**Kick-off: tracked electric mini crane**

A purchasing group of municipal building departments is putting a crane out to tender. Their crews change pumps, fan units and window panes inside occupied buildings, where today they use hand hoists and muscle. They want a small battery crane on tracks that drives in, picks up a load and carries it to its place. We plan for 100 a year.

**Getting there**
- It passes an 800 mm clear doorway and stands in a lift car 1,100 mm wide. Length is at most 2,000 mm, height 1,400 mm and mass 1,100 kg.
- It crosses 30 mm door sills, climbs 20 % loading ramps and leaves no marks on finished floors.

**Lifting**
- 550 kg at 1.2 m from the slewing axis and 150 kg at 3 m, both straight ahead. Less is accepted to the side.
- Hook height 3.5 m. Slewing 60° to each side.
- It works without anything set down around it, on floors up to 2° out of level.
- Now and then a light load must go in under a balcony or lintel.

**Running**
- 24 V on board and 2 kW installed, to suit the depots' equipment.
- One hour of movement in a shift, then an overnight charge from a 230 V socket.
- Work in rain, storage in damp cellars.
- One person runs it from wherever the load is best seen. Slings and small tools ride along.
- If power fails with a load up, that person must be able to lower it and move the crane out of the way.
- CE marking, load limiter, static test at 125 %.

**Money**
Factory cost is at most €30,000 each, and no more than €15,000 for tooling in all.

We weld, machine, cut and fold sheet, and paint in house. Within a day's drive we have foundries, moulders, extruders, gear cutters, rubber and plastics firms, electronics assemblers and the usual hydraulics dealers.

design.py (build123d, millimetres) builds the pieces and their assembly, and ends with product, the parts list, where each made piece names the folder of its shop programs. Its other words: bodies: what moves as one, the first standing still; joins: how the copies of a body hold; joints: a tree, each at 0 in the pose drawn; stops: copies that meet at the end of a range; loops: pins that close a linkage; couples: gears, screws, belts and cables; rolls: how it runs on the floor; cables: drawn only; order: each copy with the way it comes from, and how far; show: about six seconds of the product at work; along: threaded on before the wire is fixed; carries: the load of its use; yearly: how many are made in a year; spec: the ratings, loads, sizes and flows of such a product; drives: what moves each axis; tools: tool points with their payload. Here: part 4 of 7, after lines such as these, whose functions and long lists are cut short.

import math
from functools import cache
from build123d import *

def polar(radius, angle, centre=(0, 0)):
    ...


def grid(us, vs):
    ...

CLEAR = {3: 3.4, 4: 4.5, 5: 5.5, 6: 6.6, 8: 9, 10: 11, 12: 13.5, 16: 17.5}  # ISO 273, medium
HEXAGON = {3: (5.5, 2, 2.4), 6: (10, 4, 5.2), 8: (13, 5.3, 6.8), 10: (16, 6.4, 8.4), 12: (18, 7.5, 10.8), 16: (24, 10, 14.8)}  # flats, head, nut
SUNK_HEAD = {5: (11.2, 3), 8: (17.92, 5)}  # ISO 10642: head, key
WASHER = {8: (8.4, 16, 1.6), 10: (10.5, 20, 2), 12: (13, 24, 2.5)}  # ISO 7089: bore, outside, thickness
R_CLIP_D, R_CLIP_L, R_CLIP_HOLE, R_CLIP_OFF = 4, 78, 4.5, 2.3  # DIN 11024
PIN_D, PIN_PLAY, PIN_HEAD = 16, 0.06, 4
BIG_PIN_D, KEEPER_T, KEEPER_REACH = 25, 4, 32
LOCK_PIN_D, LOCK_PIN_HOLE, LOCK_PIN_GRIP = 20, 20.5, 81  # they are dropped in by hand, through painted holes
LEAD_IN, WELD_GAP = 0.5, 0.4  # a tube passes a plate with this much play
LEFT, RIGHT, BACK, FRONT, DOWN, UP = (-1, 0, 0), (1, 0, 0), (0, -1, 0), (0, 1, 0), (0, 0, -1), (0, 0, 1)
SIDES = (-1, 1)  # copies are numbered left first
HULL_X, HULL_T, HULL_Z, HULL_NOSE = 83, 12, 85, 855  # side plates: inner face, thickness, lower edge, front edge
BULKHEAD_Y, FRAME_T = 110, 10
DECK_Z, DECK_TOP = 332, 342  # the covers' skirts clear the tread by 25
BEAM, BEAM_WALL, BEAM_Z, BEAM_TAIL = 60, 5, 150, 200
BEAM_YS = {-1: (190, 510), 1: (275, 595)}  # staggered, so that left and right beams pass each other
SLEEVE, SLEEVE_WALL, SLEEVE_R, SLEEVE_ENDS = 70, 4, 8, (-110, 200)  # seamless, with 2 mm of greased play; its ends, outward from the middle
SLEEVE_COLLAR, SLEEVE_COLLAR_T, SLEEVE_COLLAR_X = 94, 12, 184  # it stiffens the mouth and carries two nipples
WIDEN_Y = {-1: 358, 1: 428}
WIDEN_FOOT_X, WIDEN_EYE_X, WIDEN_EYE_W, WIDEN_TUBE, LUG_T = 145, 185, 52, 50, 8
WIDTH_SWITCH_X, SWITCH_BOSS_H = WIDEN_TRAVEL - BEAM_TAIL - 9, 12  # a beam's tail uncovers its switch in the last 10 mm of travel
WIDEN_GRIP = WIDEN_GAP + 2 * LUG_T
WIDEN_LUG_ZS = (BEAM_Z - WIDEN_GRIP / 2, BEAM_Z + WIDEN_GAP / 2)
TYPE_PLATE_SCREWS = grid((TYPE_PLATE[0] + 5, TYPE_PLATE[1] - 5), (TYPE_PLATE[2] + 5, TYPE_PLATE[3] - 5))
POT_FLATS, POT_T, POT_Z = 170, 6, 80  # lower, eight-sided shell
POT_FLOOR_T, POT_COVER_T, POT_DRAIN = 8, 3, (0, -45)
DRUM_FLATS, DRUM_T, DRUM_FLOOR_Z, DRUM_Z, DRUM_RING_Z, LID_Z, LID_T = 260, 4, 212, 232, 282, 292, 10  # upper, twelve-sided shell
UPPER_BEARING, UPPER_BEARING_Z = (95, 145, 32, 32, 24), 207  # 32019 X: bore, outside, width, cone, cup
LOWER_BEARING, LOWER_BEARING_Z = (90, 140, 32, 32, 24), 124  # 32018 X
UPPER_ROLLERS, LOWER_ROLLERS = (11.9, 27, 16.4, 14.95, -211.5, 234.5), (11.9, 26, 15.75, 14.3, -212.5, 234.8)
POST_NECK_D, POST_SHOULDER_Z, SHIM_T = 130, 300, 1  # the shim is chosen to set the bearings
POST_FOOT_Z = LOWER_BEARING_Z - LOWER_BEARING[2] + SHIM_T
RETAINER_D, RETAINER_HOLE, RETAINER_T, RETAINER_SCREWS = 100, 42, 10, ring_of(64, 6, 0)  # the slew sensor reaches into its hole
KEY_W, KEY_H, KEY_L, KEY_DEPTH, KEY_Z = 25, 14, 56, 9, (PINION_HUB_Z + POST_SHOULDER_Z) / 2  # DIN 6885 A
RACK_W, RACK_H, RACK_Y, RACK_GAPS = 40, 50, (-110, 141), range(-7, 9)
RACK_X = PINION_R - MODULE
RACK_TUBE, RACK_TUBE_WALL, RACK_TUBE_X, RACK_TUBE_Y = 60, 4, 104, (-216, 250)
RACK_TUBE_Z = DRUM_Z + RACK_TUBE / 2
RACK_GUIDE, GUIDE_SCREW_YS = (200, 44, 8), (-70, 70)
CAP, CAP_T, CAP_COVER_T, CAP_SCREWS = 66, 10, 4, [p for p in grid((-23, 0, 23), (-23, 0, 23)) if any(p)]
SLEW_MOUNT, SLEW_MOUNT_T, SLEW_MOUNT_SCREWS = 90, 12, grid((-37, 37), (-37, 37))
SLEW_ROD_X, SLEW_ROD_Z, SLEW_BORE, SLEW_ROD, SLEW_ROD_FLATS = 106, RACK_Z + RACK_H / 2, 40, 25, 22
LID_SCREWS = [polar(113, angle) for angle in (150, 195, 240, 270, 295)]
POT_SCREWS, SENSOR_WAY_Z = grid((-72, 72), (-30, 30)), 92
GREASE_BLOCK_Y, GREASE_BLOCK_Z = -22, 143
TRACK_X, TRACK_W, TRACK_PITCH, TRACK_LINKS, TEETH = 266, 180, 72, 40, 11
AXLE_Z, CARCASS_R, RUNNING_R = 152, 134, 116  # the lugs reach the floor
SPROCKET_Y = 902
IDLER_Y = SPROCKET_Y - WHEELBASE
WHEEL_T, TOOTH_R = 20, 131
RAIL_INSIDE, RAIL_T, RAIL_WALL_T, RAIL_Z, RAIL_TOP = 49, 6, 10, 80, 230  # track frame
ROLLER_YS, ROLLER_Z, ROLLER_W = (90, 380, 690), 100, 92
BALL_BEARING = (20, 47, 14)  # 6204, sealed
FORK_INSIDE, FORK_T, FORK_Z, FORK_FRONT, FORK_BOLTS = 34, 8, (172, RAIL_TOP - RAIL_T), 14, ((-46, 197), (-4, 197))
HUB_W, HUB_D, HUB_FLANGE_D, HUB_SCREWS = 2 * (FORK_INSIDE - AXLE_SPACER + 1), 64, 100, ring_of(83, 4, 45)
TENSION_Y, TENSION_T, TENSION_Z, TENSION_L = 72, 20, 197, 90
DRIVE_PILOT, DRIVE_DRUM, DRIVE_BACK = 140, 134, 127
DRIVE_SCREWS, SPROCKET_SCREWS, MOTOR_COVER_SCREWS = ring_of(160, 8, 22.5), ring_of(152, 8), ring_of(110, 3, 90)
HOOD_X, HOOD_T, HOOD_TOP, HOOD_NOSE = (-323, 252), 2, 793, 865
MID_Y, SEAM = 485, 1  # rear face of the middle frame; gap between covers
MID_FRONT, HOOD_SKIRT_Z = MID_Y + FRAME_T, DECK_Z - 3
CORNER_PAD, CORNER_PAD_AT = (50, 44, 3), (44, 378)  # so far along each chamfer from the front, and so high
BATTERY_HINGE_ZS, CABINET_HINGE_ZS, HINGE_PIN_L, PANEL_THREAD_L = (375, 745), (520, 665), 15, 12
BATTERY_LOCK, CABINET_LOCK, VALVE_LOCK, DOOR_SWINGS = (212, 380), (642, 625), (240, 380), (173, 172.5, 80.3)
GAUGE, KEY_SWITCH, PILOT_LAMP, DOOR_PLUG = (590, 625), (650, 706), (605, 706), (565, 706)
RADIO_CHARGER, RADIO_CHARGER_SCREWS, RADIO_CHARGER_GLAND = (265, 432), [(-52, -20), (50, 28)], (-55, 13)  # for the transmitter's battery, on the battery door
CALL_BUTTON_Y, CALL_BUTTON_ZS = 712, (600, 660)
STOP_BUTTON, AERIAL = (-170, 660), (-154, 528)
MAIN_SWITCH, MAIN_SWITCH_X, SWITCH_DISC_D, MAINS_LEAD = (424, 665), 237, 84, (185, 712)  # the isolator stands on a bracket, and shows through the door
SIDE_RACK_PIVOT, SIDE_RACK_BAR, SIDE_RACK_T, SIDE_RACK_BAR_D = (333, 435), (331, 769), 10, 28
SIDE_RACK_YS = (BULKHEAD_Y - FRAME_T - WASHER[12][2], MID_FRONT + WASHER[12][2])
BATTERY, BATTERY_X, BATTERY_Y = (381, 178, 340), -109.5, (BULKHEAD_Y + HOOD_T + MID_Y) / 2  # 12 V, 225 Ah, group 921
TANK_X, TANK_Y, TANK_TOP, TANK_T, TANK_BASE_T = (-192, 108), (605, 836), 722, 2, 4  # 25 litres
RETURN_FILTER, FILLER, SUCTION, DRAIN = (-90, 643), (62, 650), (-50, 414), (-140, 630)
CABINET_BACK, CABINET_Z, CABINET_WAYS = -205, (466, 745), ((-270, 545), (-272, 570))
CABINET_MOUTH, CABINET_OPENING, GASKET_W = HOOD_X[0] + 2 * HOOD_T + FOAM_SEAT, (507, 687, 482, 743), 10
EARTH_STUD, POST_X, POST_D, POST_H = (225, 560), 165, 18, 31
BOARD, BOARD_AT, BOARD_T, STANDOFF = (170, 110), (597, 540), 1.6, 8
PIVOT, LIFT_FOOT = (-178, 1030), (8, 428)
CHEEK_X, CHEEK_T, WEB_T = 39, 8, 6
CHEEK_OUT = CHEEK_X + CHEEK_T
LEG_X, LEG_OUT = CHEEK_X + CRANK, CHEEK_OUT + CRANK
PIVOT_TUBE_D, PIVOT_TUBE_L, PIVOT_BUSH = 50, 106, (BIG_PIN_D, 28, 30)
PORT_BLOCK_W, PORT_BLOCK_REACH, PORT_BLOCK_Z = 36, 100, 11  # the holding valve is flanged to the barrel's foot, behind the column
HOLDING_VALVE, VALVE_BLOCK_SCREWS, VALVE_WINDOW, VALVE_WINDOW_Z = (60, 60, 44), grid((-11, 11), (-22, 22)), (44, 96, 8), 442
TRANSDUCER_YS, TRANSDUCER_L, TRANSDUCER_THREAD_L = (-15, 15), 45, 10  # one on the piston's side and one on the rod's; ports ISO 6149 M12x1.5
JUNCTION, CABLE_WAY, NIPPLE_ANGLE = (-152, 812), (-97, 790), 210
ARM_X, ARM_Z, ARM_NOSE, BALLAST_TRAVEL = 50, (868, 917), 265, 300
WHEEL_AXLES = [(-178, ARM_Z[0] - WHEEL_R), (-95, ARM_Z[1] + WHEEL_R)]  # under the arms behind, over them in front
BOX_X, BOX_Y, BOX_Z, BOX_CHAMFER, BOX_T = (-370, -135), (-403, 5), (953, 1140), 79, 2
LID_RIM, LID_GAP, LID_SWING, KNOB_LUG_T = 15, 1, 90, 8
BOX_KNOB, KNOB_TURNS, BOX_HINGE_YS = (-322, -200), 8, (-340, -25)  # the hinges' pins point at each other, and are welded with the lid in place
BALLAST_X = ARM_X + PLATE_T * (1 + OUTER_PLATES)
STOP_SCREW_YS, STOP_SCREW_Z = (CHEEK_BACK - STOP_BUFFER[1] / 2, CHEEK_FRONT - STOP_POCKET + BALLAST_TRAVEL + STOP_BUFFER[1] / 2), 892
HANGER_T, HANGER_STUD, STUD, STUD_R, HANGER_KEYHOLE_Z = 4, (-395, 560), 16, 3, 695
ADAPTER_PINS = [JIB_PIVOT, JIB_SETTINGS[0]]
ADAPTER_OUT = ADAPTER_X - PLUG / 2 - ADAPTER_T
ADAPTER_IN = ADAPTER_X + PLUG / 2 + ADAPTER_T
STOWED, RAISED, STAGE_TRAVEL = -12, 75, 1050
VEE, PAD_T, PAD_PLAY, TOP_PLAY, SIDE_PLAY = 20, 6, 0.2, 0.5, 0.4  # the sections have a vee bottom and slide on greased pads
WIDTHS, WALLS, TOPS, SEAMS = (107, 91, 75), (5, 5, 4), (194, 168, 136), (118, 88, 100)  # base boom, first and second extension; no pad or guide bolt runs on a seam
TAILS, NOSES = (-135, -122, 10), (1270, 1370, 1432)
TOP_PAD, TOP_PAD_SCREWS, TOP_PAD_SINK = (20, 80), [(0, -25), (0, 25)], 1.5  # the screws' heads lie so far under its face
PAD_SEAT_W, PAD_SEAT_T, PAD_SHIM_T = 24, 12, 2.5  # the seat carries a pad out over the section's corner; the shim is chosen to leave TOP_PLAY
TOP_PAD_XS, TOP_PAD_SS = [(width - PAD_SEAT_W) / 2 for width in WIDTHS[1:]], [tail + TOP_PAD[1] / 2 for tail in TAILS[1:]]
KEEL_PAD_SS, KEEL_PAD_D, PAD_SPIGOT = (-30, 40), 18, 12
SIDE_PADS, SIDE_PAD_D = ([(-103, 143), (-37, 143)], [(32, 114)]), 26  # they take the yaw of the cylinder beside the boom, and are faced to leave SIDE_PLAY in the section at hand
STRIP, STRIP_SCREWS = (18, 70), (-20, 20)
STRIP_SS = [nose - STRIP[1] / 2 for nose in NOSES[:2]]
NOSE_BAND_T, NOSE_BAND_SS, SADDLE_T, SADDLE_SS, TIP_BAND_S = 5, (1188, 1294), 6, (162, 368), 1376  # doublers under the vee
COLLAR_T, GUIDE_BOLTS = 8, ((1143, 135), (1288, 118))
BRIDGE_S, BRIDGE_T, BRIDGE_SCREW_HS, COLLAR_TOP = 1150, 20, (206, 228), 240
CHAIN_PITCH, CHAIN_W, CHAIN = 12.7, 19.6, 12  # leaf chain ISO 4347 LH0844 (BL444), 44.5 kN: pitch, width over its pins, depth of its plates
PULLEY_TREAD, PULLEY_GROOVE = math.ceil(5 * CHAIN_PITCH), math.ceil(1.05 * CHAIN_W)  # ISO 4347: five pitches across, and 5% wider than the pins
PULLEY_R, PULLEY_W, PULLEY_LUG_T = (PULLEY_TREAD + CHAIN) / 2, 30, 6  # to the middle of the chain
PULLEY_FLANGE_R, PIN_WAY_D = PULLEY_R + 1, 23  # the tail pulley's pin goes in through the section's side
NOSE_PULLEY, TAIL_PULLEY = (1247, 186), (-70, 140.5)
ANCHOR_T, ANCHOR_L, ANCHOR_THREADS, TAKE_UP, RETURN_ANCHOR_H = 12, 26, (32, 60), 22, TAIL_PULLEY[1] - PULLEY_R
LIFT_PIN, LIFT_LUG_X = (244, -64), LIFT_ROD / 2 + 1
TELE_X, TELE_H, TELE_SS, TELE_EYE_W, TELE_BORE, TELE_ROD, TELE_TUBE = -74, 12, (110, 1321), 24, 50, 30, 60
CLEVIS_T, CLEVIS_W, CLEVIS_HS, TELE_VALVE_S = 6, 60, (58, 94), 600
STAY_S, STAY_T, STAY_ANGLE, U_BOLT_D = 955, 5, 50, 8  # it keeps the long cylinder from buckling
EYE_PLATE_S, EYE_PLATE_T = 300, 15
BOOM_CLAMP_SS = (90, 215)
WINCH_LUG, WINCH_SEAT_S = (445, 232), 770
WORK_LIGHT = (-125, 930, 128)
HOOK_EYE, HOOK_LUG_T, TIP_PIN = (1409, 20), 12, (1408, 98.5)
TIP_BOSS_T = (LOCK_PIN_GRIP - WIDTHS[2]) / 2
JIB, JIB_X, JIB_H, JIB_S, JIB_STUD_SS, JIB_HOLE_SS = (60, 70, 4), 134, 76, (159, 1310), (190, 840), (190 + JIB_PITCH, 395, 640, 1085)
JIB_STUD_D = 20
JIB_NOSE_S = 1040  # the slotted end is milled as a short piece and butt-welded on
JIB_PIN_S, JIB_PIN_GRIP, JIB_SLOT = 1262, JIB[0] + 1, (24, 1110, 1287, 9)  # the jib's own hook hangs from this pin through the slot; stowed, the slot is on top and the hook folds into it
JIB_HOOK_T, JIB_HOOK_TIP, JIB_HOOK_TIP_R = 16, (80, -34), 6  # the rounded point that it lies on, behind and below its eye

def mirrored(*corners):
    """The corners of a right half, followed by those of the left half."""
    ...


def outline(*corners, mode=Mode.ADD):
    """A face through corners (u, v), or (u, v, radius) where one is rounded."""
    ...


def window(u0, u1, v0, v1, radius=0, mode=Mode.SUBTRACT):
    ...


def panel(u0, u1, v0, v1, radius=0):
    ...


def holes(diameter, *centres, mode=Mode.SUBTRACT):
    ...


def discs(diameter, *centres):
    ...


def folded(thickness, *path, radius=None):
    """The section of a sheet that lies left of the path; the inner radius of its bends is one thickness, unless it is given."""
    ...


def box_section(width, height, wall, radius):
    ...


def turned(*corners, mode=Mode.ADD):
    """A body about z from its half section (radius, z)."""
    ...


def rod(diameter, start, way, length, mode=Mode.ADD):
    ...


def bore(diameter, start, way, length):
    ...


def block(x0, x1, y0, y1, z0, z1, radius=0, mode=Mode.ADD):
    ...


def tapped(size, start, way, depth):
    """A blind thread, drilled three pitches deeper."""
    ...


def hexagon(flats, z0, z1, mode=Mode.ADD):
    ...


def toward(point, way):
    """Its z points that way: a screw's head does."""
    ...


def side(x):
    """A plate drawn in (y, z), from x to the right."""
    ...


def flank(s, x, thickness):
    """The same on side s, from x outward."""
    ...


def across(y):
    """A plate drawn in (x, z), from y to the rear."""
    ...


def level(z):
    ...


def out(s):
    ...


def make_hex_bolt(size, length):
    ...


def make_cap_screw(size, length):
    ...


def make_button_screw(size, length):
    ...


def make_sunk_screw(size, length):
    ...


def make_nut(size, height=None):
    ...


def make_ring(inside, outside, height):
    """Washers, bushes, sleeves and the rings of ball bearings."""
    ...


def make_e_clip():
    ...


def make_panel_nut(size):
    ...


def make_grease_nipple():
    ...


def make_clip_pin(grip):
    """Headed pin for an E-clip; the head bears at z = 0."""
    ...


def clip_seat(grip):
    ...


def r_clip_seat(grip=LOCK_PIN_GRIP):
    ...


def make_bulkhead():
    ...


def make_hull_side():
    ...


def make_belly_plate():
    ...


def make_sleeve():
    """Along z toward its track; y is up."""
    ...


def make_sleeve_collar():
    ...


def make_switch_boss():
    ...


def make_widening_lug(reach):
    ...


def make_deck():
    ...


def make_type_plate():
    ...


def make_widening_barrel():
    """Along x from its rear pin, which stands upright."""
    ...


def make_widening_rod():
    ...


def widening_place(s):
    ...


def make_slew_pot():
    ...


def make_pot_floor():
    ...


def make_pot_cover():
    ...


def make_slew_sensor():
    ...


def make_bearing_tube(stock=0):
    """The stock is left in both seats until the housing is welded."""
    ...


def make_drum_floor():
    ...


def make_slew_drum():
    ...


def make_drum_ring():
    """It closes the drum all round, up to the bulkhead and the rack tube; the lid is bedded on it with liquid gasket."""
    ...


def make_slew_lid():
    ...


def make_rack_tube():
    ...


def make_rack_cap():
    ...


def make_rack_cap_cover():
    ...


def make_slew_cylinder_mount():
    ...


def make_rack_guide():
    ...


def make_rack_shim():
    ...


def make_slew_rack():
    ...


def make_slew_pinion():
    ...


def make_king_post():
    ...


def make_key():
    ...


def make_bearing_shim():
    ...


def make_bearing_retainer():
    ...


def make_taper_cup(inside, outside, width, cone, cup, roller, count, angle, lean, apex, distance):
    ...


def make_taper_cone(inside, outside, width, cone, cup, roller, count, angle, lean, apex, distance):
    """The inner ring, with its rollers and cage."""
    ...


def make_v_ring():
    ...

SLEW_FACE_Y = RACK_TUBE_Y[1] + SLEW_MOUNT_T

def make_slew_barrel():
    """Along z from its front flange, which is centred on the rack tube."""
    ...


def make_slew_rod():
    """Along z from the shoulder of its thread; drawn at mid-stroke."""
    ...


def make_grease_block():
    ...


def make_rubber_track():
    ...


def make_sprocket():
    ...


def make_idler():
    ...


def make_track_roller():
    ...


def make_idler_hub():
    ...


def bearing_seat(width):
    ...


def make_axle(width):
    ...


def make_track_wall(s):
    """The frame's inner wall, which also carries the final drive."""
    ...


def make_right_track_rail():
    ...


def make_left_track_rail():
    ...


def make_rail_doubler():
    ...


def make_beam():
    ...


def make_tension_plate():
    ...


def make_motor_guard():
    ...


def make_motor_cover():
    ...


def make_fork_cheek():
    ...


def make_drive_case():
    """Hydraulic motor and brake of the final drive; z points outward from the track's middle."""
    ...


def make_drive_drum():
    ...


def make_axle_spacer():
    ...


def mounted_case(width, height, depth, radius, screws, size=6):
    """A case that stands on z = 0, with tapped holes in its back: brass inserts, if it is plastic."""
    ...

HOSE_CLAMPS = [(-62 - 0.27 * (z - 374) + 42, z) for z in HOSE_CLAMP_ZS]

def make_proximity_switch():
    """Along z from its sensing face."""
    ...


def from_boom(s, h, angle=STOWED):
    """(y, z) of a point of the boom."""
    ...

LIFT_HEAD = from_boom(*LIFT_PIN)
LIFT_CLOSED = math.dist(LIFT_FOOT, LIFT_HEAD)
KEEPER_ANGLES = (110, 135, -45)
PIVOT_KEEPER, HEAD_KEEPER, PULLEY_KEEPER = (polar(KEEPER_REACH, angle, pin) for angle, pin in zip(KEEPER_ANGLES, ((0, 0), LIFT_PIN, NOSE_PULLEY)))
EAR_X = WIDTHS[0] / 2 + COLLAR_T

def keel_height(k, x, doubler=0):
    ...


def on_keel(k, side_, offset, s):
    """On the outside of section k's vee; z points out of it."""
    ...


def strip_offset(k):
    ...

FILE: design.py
U_BOLT_R, U_BOLT_LEG = (TELE_TUBE + U_BOLT_D) / 2, TELE_TUBE / 2 + STAY_T + 10
U_BOLT = Pos(TELE_X, STAY_S, TELE_H) * Rot(0, STAY_ANGLE, 0)
U_BOLT_SEATS = [U_BOLT * toward((-TELE_TUBE / 2 - STAY_T, 0, s * U_BOLT_R), LEFT) for s in SIDES]


def make_barrel_stay():
    x, touch = -WIDTHS[0] / 2, polar(TELE_TUBE / 2, 180 - STAY_ANGLE, (TELE_X, TELE_H))
    with BuildPart() as stay:
        with BuildSketch(Plane.XZ.offset(-STAY_S)):
            folded(STAY_T, polar(-U_BOLT_R - 11, 90 - STAY_ANGLE, touch), (x, touch[1] + (x - touch[0]) / math.tan(math.radians(STAY_ANGLE))), (x, 92))
        extrude(amount=30, both=True)
        with Locations(*U_BOLT_SEATS):
            Cylinder(CLEAR[8] / 2, 2 * STAY_T, mode=Mode.SUBTRACT)
    return stay.part


def make_u_bolt():
    """Round a tube that lies along y; its legs point to the left."""
    with BuildPart() as bolt:
        with BuildLine(Plane.XZ) as bow:
            Line((-U_BOLT_LEG, U_BOLT_R), (0, U_BOLT_R))
            ThreePointArc((0, U_BOLT_R), (U_BOLT_R, 0), (0, -U_BOLT_R))
            Line((0, -U_BOLT_R), (-U_BOLT_LEG, -U_BOLT_R))
        with BuildSketch(Plane((-U_BOLT_LEG, 0, U_BOLT_R), z_dir=RIGHT)):
            Circle(U_BOLT_D / 2)
        sweep(path=bow.wire())
    return bolt.part


@cache
def make_lift_lug():
    s, top = LIFT_PIN[0], keel_height(0, LIFT_LUG_X, SADDLE_T)
    with BuildPart() as lug:
        with BuildSketch():
            outline((s - 62, top), (s - 40, -96, 26), (s + 22, -96, 26), (s + 104, top))
            outline((s - 14, 14, 8), (s + 54, 14, 8), (s + 10, -34, 8), mode=Mode.SUBTRACT)
            holes(BIG_PIN_D, LIFT_PIN)
            holes(8, HEAD_KEEPER)
        extrude(amount=COLLAR_T)
    return lug.part


@cache
def make_base_collar():
    front, low = BRIDGE_S + BRIDGE_T + 2, keel_height(0, WIDTHS[0] / 2, NOSE_BAND_T)
    with BuildPart() as collar:
        with BuildSketch():
            outline((1092, COLLAR_TOP, 4), (1094, 156, 12), (1184, 70, 12), (NOSE_BAND_SS[0], low), (NOSES[0], low), (NOSES[0], 68), (front, 168, 12), (front, COLLAR_TOP, 4))
            holes(16, GUIDE_BOLTS[0])
            holes(CLEAR[8], *[(BRIDGE_S + BRIDGE_T / 2, h) for h in BRIDGE_SCREW_HS])
        extrude(amount=COLLAR_T)
    return collar.part


def make_collar_roof():
    with BuildPart() as plate:
        with BuildSketch():
            panel(-WIDTHS[0] / 2, WIDTHS[0] / 2, 1096, 1134)
        extrude(amount=6)
    return plate.part


def make_chain_bridge():
    x, low = WIDTHS[0] / 2, TAIL_PULLEY[1] + PULLEY_R
    with BuildPart() as bridge:
        with BuildSketch():
            outline(*mirrored((15, TOPS[1] + 1, 4), (15, TOPS[0], 3), (x, TOPS[0]), (x, COLLAR_TOP)))
            holes(CLEAR[12], (0, low), (0, NOSE_PULLEY[1] + PULLEY_R))
        extrude(amount=BRIDGE_T)
        for s in SIDES:
            for h in BRIDGE_SCREW_HS:
                tapped(8, (s * x, h, BRIDGE_T / 2), out(-s), 16)
    return bridge.part


@cache
def make_chain_anchor(length):
    """Threaded anchor with a comb for the chain's plates; its shoulder bears at z = 0."""
    with BuildPart() as anchor:
        block(-CHAIN_W / 2, CHAIN_W / 2, -8, 8, 0, ANCHOR_L)
        rod(12, (0, 0, 0), DOWN, length)
        for s in SIDES:
            block(*sorted((s * 2, s * 6.4)), -8, 8, ANCHOR_L - CHAIN_PITCH, ANCHOR_L, mode=Mode.SUBTRACT)
    return anchor.part


@cache
def make_extension_collar():
    (s, h), low = NOSE_PULLEY, keel_height(1, WIDTHS[1] / 2, NOSE_BAND_T)
    with BuildPart() as collar:
        with BuildSketch():
            outline((s - 27, h + 26, 22), (s - 27, 146, 12), (NOSE_BAND_SS[1], 70, 10), (NOSE_BAND_SS[1], low), (NOSES[1], low), (NOSES[1], 82, 8), (s + 32, 172, 12), (s + 22, h + 26, 22))
            holes(16, GUIDE_BOLTS[1])
            holes(BIG_PIN_D, NOSE_PULLEY)
            holes(8, PULLEY_KEEPER)
        extrude(amount=COLLAR_T)
    return collar.part


@cache
def make_pulley_lug():
    (s, h), top = TAIL_PULLEY, TOPS[1] - WALLS[1]
    with BuildPart() as lug:
        with BuildSketch():
            outline((s - 20, h - 18, 16), (s + 24, h - 18, 16), (s + 58, top - 6), (s + 58, top), (TAILS[1] + 3, top), (TAILS[1] + 3, top - 6))
            holes(PIN_D + 0.2, TAIL_PULLEY)
        extrude(amount=PULLEY_LUG_T)
    return lug.part


@cache
def make_chain_pulley(bush):
    end, groove = PULLEY_W / 2, PULLEY_GROOVE / 2
    half = [(bush / 2, end - LEAD_IN), (bush / 2 + LEAD_IN, end), (PULLEY_FLANGE_R, end), (PULLEY_FLANGE_R, groove), (PULLEY_TREAD / 2, groove)]
    with BuildPart() as pulley:
        turned(*half, *[(r, -z) for r, z in reversed(half)])
    return pulley.part


@cache
def make_pulley_spacer():
    return make_ring(BIG_PIN_D + 0.3, 32, (WIDTHS[1] - PULLEY_W) / 2 - 1)


def make_anchor_plate():
    """The extension chain is pinned to its anchor on the bench; the anchor is then pushed through the upper hole, and takes a nut."""
    x, low = WIDTHS[2] / 2, NOSE_PULLEY[1] - PULLEY_R
    with BuildPart() as plate:
        with BuildSketch():
            outline(*mirrored((x - 1, 80, 3), (x - 1, low + 13, 8)))
            holes(CLEAR[12], (0, low))
            holes(12, (0, RETURN_ANCHOR_H))
        extrude(amount=ANCHOR_T)
    return plate.part


@cache
def make_pad_seat():
    with BuildPart() as seat:
        with BuildSketch():
            RectangleRounded(PAD_SEAT_W, TOP_PAD[1], 3)
            holes(5, *TOP_PAD_SCREWS)
        extrude(amount=PAD_SEAT_T)
    return seat.part


@cache
def make_pad_shim():
    with BuildPart() as shim:
        with BuildSketch():
            RectangleRounded(*TOP_PAD, 3)
            holes(CLEAR[5], *TOP_PAD_SCREWS)
        extrude(amount=PAD_SHIM_T)
    return shim.part


def plug_pad(diameter, height):
    """The press holds it while the sections go together; the outer section then shuts it in."""
    r = PAD_SPIGOT / 2
    turned((0, -3), (r - 0.5, -3), (r + 0.04, -2.5), (r + 0.04, 0), (diameter / 2, 0), (diameter / 2, height - 1), (diameter / 2 - 1, height), (0, height))


TOP_PAD_TS = [TOPS[k] - WALLS[k] - TOP_PLAY - TOPS[k + 1] - PAD_SEAT_T - PAD_SHIM_T for k in (0, 1)]
COUNTERSINK = SUNK_HEAD[5][0] + 2 * TOP_PAD_SINK


@cache
def make_top_pad(thickness):
    with BuildPart() as pad:
        with BuildSketch():
            RectangleRounded(*TOP_PAD, 3)
        extrude(amount=thickness)
        with Locations(*[(*p, thickness) for p in TOP_PAD_SCREWS]):
            CounterSinkHole(CLEAR[5] / 2, COUNTERSINK / 2, counter_sink_angle=90)
    return pad.part


@cache
def make_side_pad():
    with BuildPart() as pad:
        plug_pad(SIDE_PAD_D, (WIDTHS[0] - WIDTHS[1]) / 2 - WALLS[0] - SIDE_PLAY)
    return pad.part


@cache
def make_keel_pad():
    with BuildPart() as pad:
        plug_pad(KEEL_PAD_D, PAD_T)
    return pad.part


@cache
def make_slide_strip():
    with BuildPart() as strip:
        with BuildSketch():
            RectangleRounded(*STRIP, 3)
            holes(4, *[(0, ds) for ds in STRIP_SCREWS])
        extrude(amount=PAD_T)
    return strip.part


@cache
def make_guide_bolt():
    with BuildPart() as bolt:
        turned((0, -25), (6, -25), (6, -22), (8, -21), (8, 0), (0, 0))
        hexagon(8, -8, 0, Mode.SUBTRACT)
    return bolt.part


TELE_CLOSED = TELE_SS[1] - TELE_SS[0]


def make_telescope_barrel():
    """Along y from its rear pin, with its holding valve and feed pipe."""
    valve = TELE_VALVE_S - TELE_SS[0]
    with BuildPart() as barrel:
        rod(TELE_TUBE, (0, 30, 0), FRONT, TELE_CLOSED - 30 - 50)
        rod(22, (0, 0, 0), FRONT, 30)
        rod(36, (-TELE_EYE_W / 2, 0, 0), RIGHT, TELE_EYE_W)
        block(-22, 8, valve - 65, valve + 65, TELE_TUBE / 2 - 10, 78, 2)
        for s in SIDES:
            rod(16, (-7, valve + s * 45, 78), UP, 22)
        with BuildSketch(Plane.YZ.offset(-22)):  # the heads of the valve's bolts
            with Locations(*grid((valve - 20, valve + 20), (36, 66))):
                RegularPolygon(HEXAGON[6][0] / 2, 6, major_radius=False)
        extrude(amount=-HEXAGON[6][1])
        rod(10, (0, 70, TELE_TUBE / 2 + 2), FRONT, TELE_CLOSED - 170)
        bore(PIN_D + 0.1, (-TELE_EYE_W, 0, 0), RIGHT, 2 * TELE_EYE_W)
        bore(TELE_ROD + 0.1, (0, 44, 0), FRONT, TELE_CLOSED)
    return barrel.part


def make_telescope_rod():
    with BuildPart() as piston:
        rod(TELE_ROD, (0, 44, 0), FRONT, TELE_CLOSED - 44 - 26)
        rod(22, (0, TELE_CLOSED, 0), BACK, 26)
        rod(36, (-TELE_EYE_W / 2, TELE_CLOSED, 0), RIGHT, TELE_EYE_W)
        bore(PIN_D + 0.1, (-TELE_EYE_W, TELE_CLOSED, 0), RIGHT, 2 * TELE_EYE_W)
    return piston.part


def make_lifting_eye():
    x, top = WIDTHS[0] / 2, TOPS[0]
    with BuildPart() as plate:
        with BuildSketch():
            outline((x, 150), (x + 14, 150, 6), (x + 22, 212, 14), (178, 206, 29), (178, 268, 29), (52, 266, 12), (26, 302, 26), (-26, 302, 26), (-54, 250, 12), (-104, 248, 27), (-104, 190, 27), (-x - 14, 186, 8),
                    (-x - 12, 150, 5), (-x, 150), (-x, top, 7), (x, top, 7))
            holes(32, (148, 237), (-76, 220))
            holes(40, (0, 268))
            window(-27, 27, top - 10, top + 28, 10)
        extrude(amount=EYE_PLATE_T)
    return plate.part


@cache
def make_winch_lug():
    s, h = WINCH_LUG
    with BuildPart() as lug:
        with BuildSketch():
            outline((s - 70, TOPS[0]), (s + 22, TOPS[0]), (s + 14, h + 26, 15))
            holes(12.5, (s - 2, h - 4))
        extrude(amount=6)
    return lug.part


def make_winch_seat():
    with BuildPart() as seat:
        with BuildSketch():
            RectangleRounded(170, 50, 20)
            holes(CLEAR[12], (-68, 0), (68, 0))
        extrude(amount=COLLAR_T)
    return seat.part


def make_light_bracket():
    x, s, h = WORK_LIGHT
    with BuildPart() as bracket:
        with BuildSketch(Plane.XY.offset(h - 35)):
            folded(4, (x - 28, s), (-WIDTHS[0] / 2, s), (-WIDTHS[0] / 2, s + 60))
        extrude(amount=80)
        for dh in (-20, 20):
            bore(CLEAR[6], (x, s, h + dh), FRONT, 4)
    return bracket.part


def make_work_light():
    with BuildPart() as lamp:
        mounted_case(92, 104, 42, 12, [(0, -20), (0, 20)])
        with Locations(*[(x, y, 42) for x, y in grid((-20, 20), (-30, 0, 30))]):
            Cylinder(13, 6, mode=Mode.SUBTRACT)
    return lamp.part


def make_hook_lug():
    s, h = HOOK_EYE
    top = keel_height(2, 0, SADDLE_T) + 2 * SADDLE_T * (1 / math.cos(math.radians(VEE)) - 1)
    with BuildPart() as lug:
        with BuildSketch():
            outline((TIP_BAND_S, top), (s - 23, h - 23, 22), (s + 23, h - 23, 22), (s + 23, top))
            holes(19, (s, h + 1.45))
        extrude(amount=HOOK_LUG_T)
    return lug.part


@cache
def make_tip_boss():
    s, h = TIP_PIN
    with BuildPart() as boss:
        with BuildSketch():
            panel(s - 24, s + 24, h - 24, h + 24, 8)
            holes(LOCK_PIN_HOLE, TIP_PIN)
        extrude(amount=TIP_BOSS_T)
    return boss.part


def make_shackle():
    """It hangs from its pin, which lies along x."""
    with BuildPart() as shackle:
        with BuildLine(Plane.XZ) as bow:
            Line((-13, -8), (-13, -38))
            ThreePointArc((-13, -38), (0, -51), (13, -38))
            Line((13, -38), (13, -8))
        with BuildSketch(Plane((-13, 0, -8), z_dir=DOWN)):
            Circle(6)
        sweep(path=bow.wire())
        for s in SIDES:
            rod(32, (s * 6.5, 0, 0), out(s), 13)
        bore(16, (-20, 0, 0), RIGHT, 40)
    return shackle.part


def make_shackle_pin():
    with BuildPart() as pin:
        turned((0, -41), (8, -41), (8, 0), (12, 0), (12, 9, 3), (0, 9))
    return pin.part


def make_swivel_eye():
    with BuildPart() as eye:
        with Locations(Location((0, 0, -64), (0, 90, 0))):
            Torus(25.5, 6)
        rod(34, (0, 0, -88), DOWN, 24)
        bore(16.1, (0, 0, -98), DOWN, 14)
    return eye.part


def make_load_hook():
    with BuildPart() as hook:
        with BuildSketch(Plane.YZ):
            outline((-12, -128), (12, -128), (14, -168, 20), (54, -205, 40), (54, -272, 46), (-50, -272, 46), (-50, -196, 6), (-36, -196, 6), (-24, -246, 18), (26, -246, 24), (26, -208, 20), (-12, -180, 14))
        extrude(amount=10, both=True)
        chamfer(hook.edges().filter_by(lambda edge: abs(edge.center().X) > 9.9 and edge.center().Z < -129), 4)
        turned((0, -132), (15, -132, 3), (15, -112.2), (8, -112.2), (8, -98), (0, -98))
        with BuildSketch(Plane.YZ):  # the latch
            outline((-10, -160), (-8, -164), (-40, -203), (-43, -200))
        extrude(amount=5, both=True)
    return hook.part


def jib_tube(s0, s1):
    """Along z, rearward from the jib's tip."""
    width, height, wall = JIB
    with BuildSketch(Plane.XY.offset(JIB_S[1] - s1)) as section:
        box_section(width, height, wall, 10)
    extrude(section.sketch, s1 - s0)
    for s in (*JIB_STUD_SS, *JIB_HOLE_SS, JIB_PIN_S):
        if s0 < s < s1:
            bore(LOCK_PIN_HOLE, (-width / 2, 0, JIB_S[1] - s), RIGHT, width)


def make_jib():
    with BuildPart() as jib:
        jib_tube(JIB_S[0], JIB_NOSE_S)
    return jib.part


def make_jib_nose():
    width, s0, s1, radius = JIB_SLOT
    with BuildPart() as nose:
        jib_tube(JIB_NOSE_S, JIB_S[1])
        with BuildSketch(Plane.XZ.offset(-JIB[1] / 2)):
            panel(-width / 2, width / 2, JIB_S[1] - s1, JIB_S[1] - s0, radius)
        extrude(amount=JIB[2], mode=Mode.SUBTRACT)
    return nose.part


def make_jib_hook():
    (x, y), r = JIB_HOOK_TIP, JIB_HOOK_TIP_R
    with BuildPart() as hook:
        with BuildSketch():
            outline((10, -10), (10, 10), (48, 12, 16), (78, 44, 32), (136, 44, 38), (136, y - r + 1, 36), (x + 14, y - r), (x - r, y - r, r), (x - r, y + r, 4), (114, -18, 14), (114, 21, 18), (84, 21, 16), (58, -10, 12))
            discs(44, (0, 0))
            holes(LOCK_PIN_D + 0.3, (0, 0))
        extrude(amount=JIB_HOOK_T / 2, both=True)
        with BuildSketch():  # the latch
            outline((42, -6), (45, -5), (x, y + r - 1), (x - 3, y + r - 3))
        extrude(amount=4, both=True)
    return hook.part


def make_jib_head():
    width, height, wall = JIB
    with BuildPart() as head:
        block(-width / 2 - 8, width / 2 + 8, -height / 2 - 16, height / 2 + 10, -20, 22, 14)
        block(0.6 - width / 2, width / 2 - 0.6, 0.6 - height / 2, height / 2 - 0.6, 0, 22, 9.4, Mode.SUBTRACT)  # it is stretched onto the tube
    return head.part


JIB_OUT = JIB_X + JIB[0] / 2


@cache
def make_jib_stud():
    r, shoulder, end = JIB_STUD_D / 2, JIB_X - JIB[0] / 2 - WIDTHS[0] / 2 - 0.2, JIB_OUT - WIDTHS[0] / 2 + 12
    with BuildPart() as stud:
        turned((0, 0), (14, 0), (14, shoulder), (r, shoulder), (r, end - 2), (r - 2, end), (0, end))
        bore(R_CLIP_HOLE, (0, -r, JIB_OUT - WIDTHS[0] / 2 + R_CLIP_OFF), FRONT, 2 * r)
    return stud.part


# ---- Places of the copies
HULL_LUG = WIDEN_FOOT_X - HULL_X - HULL_T
WIDEN_PINS = [Pos(s * x, WIDEN_Y[s], BEAM_Z + WIDEN_GRIP / 2) * Rot(0, 0, 90) for s in SIDES for x in (-WIDEN_FOOT_X, WIDEN_EYE_X)]
POT_COVER_Z = POT_Z - POT_FLOOR_T - POT_COVER_T
RETAINER_Z = LOWER_BEARING_Z - LOWER_BEARING[2] - RETAINER_T
GREASE_BLOCK = Pos(POT_FLATS / 2, GREASE_BLOCK_Y, GREASE_BLOCK_Z)
SLEW_WASHERS = [toward((RACK_TUBE_X + x, SLEW_FACE_Y + 12, RACK_TUBE_Z + z), FRONT) for x, z in SLEW_MOUNT_SCREWS]


def on_rack_tube(y):
    return across(y) * Pos(RACK_TUBE_X, RACK_TUBE_Z)


def on_track(s, u, y, z, way=1):
    """On side s, u outward from the track's middle; z points outward, or inward for way -1."""
    return toward((s * (TRACK_X + u), y, z), out(s * way))


WHEELS = [(s, y, z, width) for s in SIDES for y, z, width in [*[(y, ROLLER_Z, ROLLER_W) for y in ROLLER_YS], (IDLER_Y, AXLE_Z, HUB_W)]]
WHEEL_ENDS = [(s, y, z, width, way) for s, y, z, width in WHEELS for way in SIDES]
BEARING_PLACES = [on_track(s, way * bearing_seat(width), y, z, way) for s, y, z, width, way in WHEEL_ENDS]
AXLE_WASHERS = [on_track(s, way * ((RAIL_INSIDE, FORK_INSIDE + FORK_T) if y == IDLER_Y else (RAIL_INSIDE + RAIL_WALL_T, RAIL_INSIDE + RAIL_T))[way > 0], y, z, way) for s, y, z, width, way in WHEEL_ENDS]
FORK_WASHERS = [on_track(s, -RAIL_INSIDE - RAIL_WALL_T, y, z, -1) for s in SIDES for y, z in FORK_BOLTS]
WALL_X = TRACK_X - RAIL_INSIDE - RAIL_WALL_T


def on_left(x, y, z):
    """On a face that looks to the left; y is up."""
    return Plane((x, y, z), x_dir=BACK, z_dir=LEFT).location


def on_right(x, y, z):
    return Plane((x, y, z), x_dir=FRONT, z_dir=RIGHT).location


def on_front(x, y, z):
    return Plane((x, y, z), x_dir=LEFT, z_dir=FRONT).location


def on_chamfer(s, front, rear):
    way = (Vector(*rear) - Vector(*front)).normalized()
    return Plane(Vector(*front, CORNER_PAD_AT[1]) + way * CORNER_PAD_AT[0], x_dir=way, z_dir=(-s * way.Y, s * way.X, 0)).location


SLEEVES = [(on_left, on_right)[s > 0](0, y, BEAM_Z) for s in SIDES for y in BEAM_YS[s]]
FRONT_SLEEVE_GAP_Y = (BEAM_YS[-1][1] + BEAM_YS[1][1]) / 2  # under the deck's front window
SWITCH_BOSSES = [place * toward((0, SLEEVE / 2, WIDTH_SWITCH_X), FRONT) for place in SLEEVES]
WIDTH_SWITCHES = [place * level(0.5 - SLEEVE_WALL) for place in SWITCH_BOSSES]
BATTERY_HINGES = [Pos(HOOD_X[0] - 5, MID_Y - SEAM / 2, z) for z in BATTERY_HINGE_ZS]
CABINET_HINGES = [Pos(HOOD_X[0] - 5, MID_FRONT + SEAM / 2, z) for z in CABINET_HINGE_ZS]
VALVE_HINGES = [Pos(HOOD_X[1] + 5, MID_Y - SEAM / 2, z) * Rot(0, 0, 180) for z in BATTERY_HINGE_ZS]
DOOR_LOCKS = [on_left(HOOD_X[0], *BATTERY_LOCK), on_left(HOOD_X[0], *CABINET_LOCK) * Rot(0, 0, 180), on_right(HOOD_X[1], *VALVE_LOCK) * Rot(0, 0, 180)]
CABINET_GRIP = CABINET_MOUTH - HOOD_X[0]
GAUGE_PLACE, KEY_PLACE, LAMP_PLACE, PLUG_PLACE, CRADLE_PLACE = (on_left(HOOD_X[0], *p) for p in (GAUGE, KEY_SWITCH, PILOT_LAMP, DOOR_PLUG, RADIO_CHARGER))
BUTTON_PLACES = [on_left(HOOD_X[0], CALL_BUTTON_Y, z) for z in CALL_BUTTON_ZS]
STOP_PLACE, AERIAL_PLACE = (Pos(*p, HOOD_TOP + HOOD_T) for p in (STOP_BUTTON, AERIAL))
SWITCH_PLACE, LEAD_PLACE = on_right(MAIN_SWITCH_X, *MAIN_SWITCH), on_right(HOOD_X[1], *MAINS_LEAD)
BEHIND_SHEET = toward((0, 0, -HOOD_T), DOWN)
SUCTION_PLACE = toward((SUCTION[0], TANK_Y[0], SUCTION[1]), BACK)
DRAIN_PLACE = toward((*DRAIN, DECK_TOP), DOWN)
BOARD_PLACE = on_left(CABINET_BACK - STANDOFF, *BOARD_AT)
SIDE_RACK_SPRINGS = [toward((SIDE_RACK_PIVOT[0], y, SIDE_RACK_PIVOT[1]), way) for y, way in ((BULKHEAD_Y, FRONT), (MID_Y, BACK))]
POST_XS, POST_Z = (BATTERY_X - POST_X, BATTERY_X + POST_X), DECK_TOP + BATTERY[2] + POST_H
SIDE_RACK_FACES = [(SIDE_RACK_YS[0] - SIDE_RACK_T, BACK), (SIDE_RACK_YS[1] + SIDE_RACK_T, FRONT)]


LIFT_PLACE = Pos(0, *LIFT_FOOT) * Rot(math.degrees(math.atan2(LIFT_FOOT[0] - LIFT_HEAD[0], LIFT_HEAD[1] - LIFT_FOOT[1])), 0, 0)
HOLDING_VALVE_PLACE = LIFT_PLACE * toward((0, -PORT_BLOCK_REACH, PORT_BLOCK_Z), BACK)
TRANSDUCERS = [toward((-HOLDING_VALVE[0] / 2, y, HOLDING_VALVE[2] / 2), LEFT) for y in TRANSDUCER_YS]
FOOT_X = LEG_OUT + CHEEK_T
NIPPLE_SIDE = side(0) * Pos(*PIVOT) * Rot(0, 0, NIPPLE_ANGLE)
BALLAST_WHEELS = [toward((s * (CHEEK_OUT + 1), y, z), out(s)) for s in SIDES for y, z in WHEEL_AXLES]
COLUMN_CLAMPS = [side(LEG_OUT) * Pos(*p) * Rot(0, 0, 15) for p in HOSE_CLAMPS]
LID_HINGES = [Plane((BOX_X[1] + 5, y, BOX_Z[1] + LID_GAP / 2), x_dir=LEFT, z_dir=BACK).location for y in BOX_HINGE_YS]
ADAPTER_PIN_PLACES = [toward((ADAPTER_IN, y, z), RIGHT) * Rot(0, 0, 90) for y, z in ADAPTER_PINS]
TIE_ROD_L = 2 * BALLAST_X + 24
BALLAST_STOPS = [toward((s * ARM_X, y, STOP_SCREW_Z), out(-s)) for s in SIDES for y in STOP_SCREW_YS]
VALVE_WAY = tuple(Plane(HOLDING_VALVE_PLACE).z_dir)


BOOM = Pos(0, *PIVOT) * Rot(STOWED, 0, 0)
ALONG, ABOVE = (0, *polar(1, STOWED)), (0, *polar(1, STOWED + 90))
BEHIND, BELOW = tuple(-v for v in ALONG), tuple(-v for v in ABOVE)
LIFT_WAY = (0, *[(b - a) / LIFT_CLOSED for a, b in zip(LIFT_FOOT, LIFT_HEAD)])
HOOK_PLACE = Pos(0, *from_boom(*HOOK_EYE))
BOOM_CLAMPS = [BOOM * Pos(0, s, TOPS[0] + 29 * tier) for s in BOOM_CLAMP_SS for tier in (0, 1)]

KEEPERS = [side(FOOT_X) * Pos(*LIFT_FOOT) * Rot(0, 0, -90), *[BOOM * side(x) * Pos(*pin) * Rot(0, 0, angle) for x, pin, angle in zip((EAR_X, LIFT_LUG_X + COLLAR_T, WIDTHS[1] / 2 + COLLAR_T), ((0, 0), LIFT_PIN, NOSE_PULLEY), KEEPER_ANGLES)]]
TIP_PIN_PLACE = BOOM * toward((-LOCK_PIN_GRIP / 2, *TIP_PIN), LEFT) * Rot(0, 0, -90)
JIB_PIN_PLACE = BOOM * toward((JIB_X - JIB_PIN_GRIP / 2, JIB_PIN_S, JIB_H), LEFT) * Rot(0, 0, -90)
JIB_HOOK_TILT = math.degrees(math.atan2(-JIB_HOOK_TIP[1], JIB_HOOK_TIP[0]) - math.asin((JIB[1] / 2 - JIB[2] - JIB_HOOK_TIP_R) / math.hypot(*JIB_HOOK_TIP)))
R_CLIPS = [*[place * r_clip_seat() for place in ADAPTER_PIN_PLACES], toward((ADAPTER_OUT - R_CLIP_OFF, *HANGER_STUD), LEFT) * Rot(0, 0, 180), TIP_PIN_PLACE * r_clip_seat(),
           *[BOOM * toward((JIB_OUT + R_CLIP_OFF, s, JIB_H), RIGHT) * Rot(0, 0, -90) for s in JIB_STUD_SS], JIB_PIN_PLACE * r_clip_seat(JIB_PIN_GRIP)]
TELE_GRIP, TAIL_GRIP, NOSE_GRIP = TELE_EYE_W + 1 + COLLAR_T + CLEVIS_T, PULLEY_W + 2 + 2 * PULLEY_LUG_T, WIDTHS[1] + 2 * COLLAR_T
TELE_PINS = [BOOM * toward((COLLAR_T - EAR_X, s, TELE_H), RIGHT) for s in TELE_SS]
CLEVIS_X = EAR_X + TELE_EYE_W + 1
PULLEY_BUSHES = [(PIN_D, 18, PULLEY_W), (*PIVOT_BUSH[:2], PULLEY_W)]
TAIL_PIN, NOSE_PIN = BOOM * toward((TAIL_GRIP / 2, *TAIL_PULLEY), RIGHT), BOOM * toward((NOSE_GRIP / 2, *NOSE_PULLEY), RIGHT)
STRIPS = [BOOM * on_keel(k, s, strip_offset(k), STRIP_SS[k]) for k in (0, 1) for s in SIDES]
PAD_SEATS = [[BOOM * Pos(s * TOP_PAD_XS[k], TOP_PAD_SS[k], TOPS[k + 1]) for s in SIDES] for k in (0, 1)]
TOP_PADS = [[seat * level(PAD_SEAT_T + PAD_SHIM_T) for seat in pair] for pair in PAD_SEATS]
JIB_PLACE = BOOM * across(JIB_S[1]) * Pos(JIB_X, JIB_H)
RETURN_H, EXTEND_H = TAIL_PULLEY[1] + PULLEY_R, NOSE_PULLEY[1] + PULLEY_R


def on_boom(x, s, h):
    return [x, *from_boom(s, h)]


def across_bundle(point, way):
    way = Vector(way).normalized()
    return Plane(point, x_dir=way.cross(Vector(1, 1, 0)).cross(way), z_dir=way).location


CABLE_TIES = [across_bundle((132, -168, 850), (0.36, -0.52, 0.76)), across_bundle((150, -245, 1030), (-0.07, -0.2, 1)), across_bundle(on_boom(84, -52, 194), (-0.66, 0.5, 0.56))]


if __name__ == "__main__":
    assembly = Compound(children=[
        across(BULKHEAD_Y) * make_bulkhead(),  # Bulkhead-1
        *[flank(s, HULL_X, HULL_T) * make_hull_side() for s in SIDES],  # Hull side
        Pos() * make_belly_plate(),  # Belly plate-1
        *[place * make_sleeve() for place in SLEEVES],  # Sleeve
        *[place * level(SLEEVE_COLLAR_X) * make_sleeve_collar() for place in SLEEVES],  # Sleeve collar
        *[place * toward((0, s * SLEEVE_COLLAR / 2, SLEEVE_COLLAR_X + SLEEVE_COLLAR_T / 2), (0, s, 0)) * make_grease_nipple() for s in SIDES for place in SLEEVES],  # Sleeve nipple
        *[place * make_switch_boss() for place in SWITCH_BOSSES],  # Switch boss
        *[place * make_proximity_switch() for place in WIDTH_SWITCHES],  # Width switch
        *[place * level(SWITCH_BOSS_H) * make_panel_nut(12) for place in SWITCH_BOSSES],  # Width switch nut
        *[Pos(-s * (HULL_X + HULL_T), WIDEN_Y[s], z) * Rot(0, 0, 90 + 90 * s) * make_widening_lug(HULL_LUG) for s in SIDES for z in WIDEN_LUG_ZS],  # Hull lug
        level(DECK_Z) * make_deck(),  # Deck-1
        across(BULKHEAD_Y - FRAME_T) * make_type_plate(),  # Type plate-1
        *[toward((x, BULKHEAD_Y - FRAME_T - 1, z), BACK) * make_button_screw(3, 6) for x, z in TYPE_PLATE_SCREWS],  # Type plate screw
        *[widening_place(s) * make_widening_barrel() for s in SIDES],  # Widening barrel
        *[widening_place(s) * make_widening_rod() for s in SIDES],  # Widening rod
        *[place * make_clip_pin(WIDEN_GRIP) for place in WIDEN_PINS],  # Widening pin
        *[place * clip_seat(WIDEN_GRIP) * make_e_clip() for place in WIDEN_PINS],  # Widening clip
        Pos() * make_slew_pot(),  # Slew pot-1
        level(POT_Z - POT_FLOOR_T) * make_pot_floor(),  # Pot floor-1
        level(POT_COVER_Z) * make_pot_cover(),  # Pot cover-1
        *[toward((x, y, POT_COVER_Z), DOWN) * make_button_screw(6, 10) for x, y in POT_SCREWS],  # Pot screw
        level(POT_Z - POT_FLOOR_T) * make_slew_sensor(),  # Slew sensor-1
        *[toward((x, 0, POT_COVER_Z), DOWN) * make_cap_screw(4, 10) for x in (-24, 24)],  # Slew sensor screw
        Pos() * make_bearing_tube(),  # Bearing tube-1
        level(DRUM_FLOOR_Z) * make_drum_floor(),  # Drum floor-1
        Pos() * make_slew_drum(),  # Slew drum-1
        level(DRUM_RING_Z) * make_drum_ring(),  # Drum ring-1
        level(LID_Z) * make_slew_lid(),  # Slew lid-1
        *[Pos(x, y, LID_Z + LID_T) * make_hex_bolt(8, 20) for x, y in LID_SCREWS],  # Slew lid bolt
        Pos() * make_rack_tube(),  # Rack tube-1
        on_rack_tube(RACK_TUBE_Y[0]) * make_rack_cap(),  # Rack cap-1
        on_rack_tube(RACK_TUBE_Y[0] - CAP_T) * make_rack_cap_cover(),  # Rack cap cover-1
        *[on_rack_tube(RACK_TUBE_Y[0] - CAP_T - CAP_COVER_T) * Pos(*p) * make_button_screw(5, 12) for p in CAP_SCREWS],  # Rack cap screw
        on_rack_tube(SLEW_FACE_Y) * make_slew_cylinder_mount(),  # Slew cylinder mount-1
        side(RACK_X + RACK_W) * Pos(0, RACK_TUBE_Z) * make_rack_guide(),  # Rack guide-1
        side(RACK_X + RACK_W + RACK_GUIDE[2]) * Pos(0, RACK_TUBE_Z) * make_rack_shim(),  # Rack shim-1
        *[toward((RACK_TUBE_X + RACK_TUBE / 2, y, RACK_TUBE_Z), RIGHT) * make_button_screw(4, 12) for y in GUIDE_SCREW_YS],  # Rack guide screw
        Pos() * make_slew_rack(),  # Slew rack-1
        toward((RACK_TUBE_X, SLEW_FACE_Y, RACK_TUBE_Z), FRONT) * make_slew_barrel(),  # Slew barrel-1
        toward((SLEW_ROD_X, RACK_Y[1], SLEW_ROD_Z), FRONT) * make_slew_rod(),  # Slew rod-1
        *[place * make_ring(*WASHER[8]) for place in SLEW_WASHERS],  # Slew cylinder washer
        *[place * level(WASHER[8][2]) * make_hex_bolt(8, 25) for place in SLEW_WASHERS],  # Slew cylinder screw
        Pos() * make_king_post(),  # King post-1
        level(LID_Z + LID_T) * make_v_ring(),  # V ring-1
        side(UPPER_BEARING[0] / 2 - KEY_DEPTH) * Pos(0, KEY_Z) * make_key(),  # Pinion key-1
        Pos() * make_slew_pinion(),  # Slew pinion-1
        level(UPPER_BEARING_Z) * make_taper_cup(*UPPER_BEARING, *UPPER_ROLLERS),  # Upper cup-1
        level(UPPER_BEARING_Z) * make_taper_cone(*UPPER_BEARING, *UPPER_ROLLERS),  # Upper cone-1
        toward((0, 0, LOWER_BEARING_Z), DOWN) * make_taper_cup(*LOWER_BEARING, *LOWER_ROLLERS),  # Lower cup-1
        toward((0, 0, LOWER_BEARING_Z), DOWN) * make_taper_cone(*LOWER_BEARING, *LOWER_ROLLERS),  # Lower cone-1
        level(POST_FOOT_Z - SHIM_T) * make_bearing_shim(),  # Bearing shim-1
        toward((0, 0, RETAINER_Z + RETAINER_T), DOWN) * make_bearing_retainer(),  # Bearing retainer-1
        toward((0, 0, POST_FOOT_Z), DOWN) * make_hex_bolt(10, 9),  # Slew magnet-1
        *[toward((x, y, RETAINER_Z), DOWN) * make_sunk_screw(8, 25) for x, y in RETAINER_SCREWS],  # Retainer screw
        GREASE_BLOCK * make_grease_block(),  # Grease block-1
        *[GREASE_BLOCK * toward((18, 8, dz), RIGHT) * make_cap_screw(5, 25) for dz in (-16, 16)],  # Grease block screw
        *[GREASE_BLOCK * toward((9, -16, dz * 0.6), BACK) * make_grease_nipple() for dz in (-16, 16)],  # Grease nipple
        *[Pos(s * TRACK_X, 0, 0) * make_rubber_track() for s in SIDES],  # Rubber track
        flank(-1, WALL_X, RAIL_WALL_T) * make_track_wall(-1),  # Left track wall-1
        flank(1, WALL_X, RAIL_WALL_T) * make_track_wall(1),  # Right track wall-1
        Pos(-TRACK_X, 0, 0) * make_left_track_rail(),  # Left track rail-1
        Pos(TRACK_X, 0, 0) * make_right_track_rail(),  # Right track rail-1
        *[flank(s, TRACK_X + RAIL_INSIDE + RAIL_T, RAIL_T) * make_rail_doubler() for s in SIDES],  # Rail doubler
        *[toward((-s * BEAM_TAIL, y, BEAM_Z), out(s)) * make_beam() for s in SIDES for y in BEAM_YS[s]],  # Beam
        *[Pos(s * WALL_X, WIDEN_Y[s], z) * Rot(0, 0, 90 + 90 * s) * make_widening_lug(WALL_X - WIDEN_EYE_X) for s in SIDES for z in WIDEN_LUG_ZS],  # Track lug
        *[across(TENSION_Y) * Pos(s * TRACK_X, 0) * make_tension_plate() for s in SIDES],  # Tension plate
        *[toward((s * TRACK_X, FORK_FRONT + TENSION_L, TENSION_Z), FRONT) * make_hex_bolt(16, TENSION_L) for s in SIDES],  # Tension bolt
        *[toward((s * TRACK_X, TENSION_Y, TENSION_Z), FRONT) * make_nut(16, 8) for s in SIDES],  # Tension nut
        *[on_track(s, -DRIVE_BACK, SPROCKET_Y, AXLE_Z) * make_motor_guard() for s in SIDES],  # Motor guard
        *[on_track(s, 0, SPROCKET_Y, AXLE_Z) * make_drive_case() for s in SIDES],  # Drive case
        *[on_track(s, 0, SPROCKET_Y, AXLE_Z) * make_drive_drum() for s in SIDES],  # Drive drum
        *[on_track(s, -RAIL_INSIDE - RAIL_WALL_T, SPROCKET_Y + y, AXLE_Z + z, -1) * make_cap_screw(10, 25) for s in SIDES for y, z in DRIVE_SCREWS],  # Drive screw
        *[on_track(s, -DRIVE_BACK - 3, SPROCKET_Y, AXLE_Z) * make_motor_cover() for s in SIDES],  # Motor cover
        *[on_track(s, -DRIVE_BACK - 3, SPROCKET_Y + y, AXLE_Z + s * z, -1) * make_button_screw(8, 12) for s in SIDES for y, z in MOTOR_COVER_SCREWS],  # Motor cover screw
        *[side(s * TRACK_X - WHEEL_T / 2) * Pos(SPROCKET_Y, AXLE_Z) * make_sprocket() for s in SIDES],  # Sprocket
        *[on_track(s, WHEEL_T / 2, SPROCKET_Y + y, AXLE_Z + z) * make_cap_screw(8, 35) for s in SIDES for y, z in SPROCKET_SCREWS],  # Sprocket screw
        *[on_track(s, 0, y, ROLLER_Z) * make_track_roller() for s in SIDES for y in ROLLER_YS],  # Track roller
        *[on_track(s, 0, y, ROLLER_Z) * make_axle(ROLLER_W) for s in SIDES for y in ROLLER_YS],  # Roller axle
        *[side(s * TRACK_X - WHEEL_T / 2) * Pos(IDLER_Y, AXLE_Z) * make_idler() for s in SIDES],  # Idler
        *[on_track(s, 0, IDLER_Y, AXLE_Z) * make_idler_hub() for s in SIDES],  # Idler hub
        *[on_track(s, WHEEL_T / 2, IDLER_Y + y, AXLE_Z + z) * make_cap_screw(8, 30) for s in SIDES for y, z in HUB_SCREWS],  # Idler screw
        *[on_track(s, 0, IDLER_Y, AXLE_Z) * make_axle(HUB_W) for s in SIDES],  # Idler axle
        *[place * make_ring(BALL_BEARING[0], 28.6, BALL_BEARING[2]) for place in BEARING_PLACES],  # Wheel bearing inner
        *[place * make_ring(28.8, *BALL_BEARING[1:]) for place in BEARING_PLACES],  # Wheel bearing outer
        *[place * level(BALL_BEARING[2]) * make_axle_spacer() for place in BEARING_PLACES],  # Axle spacer
        *[place * make_ring(*WASHER[12]) for place in AXLE_WASHERS],  # Axle washer
        *[place * level(WASHER[12][2]) * make_hex_bolt(12, 30) for place in AXLE_WASHERS],  # Axle bolt
        *[flank(s, TRACK_X + FORK_INSIDE, FORK_T) * make_fork_cheek() for s in SIDES],  # Fork cheek
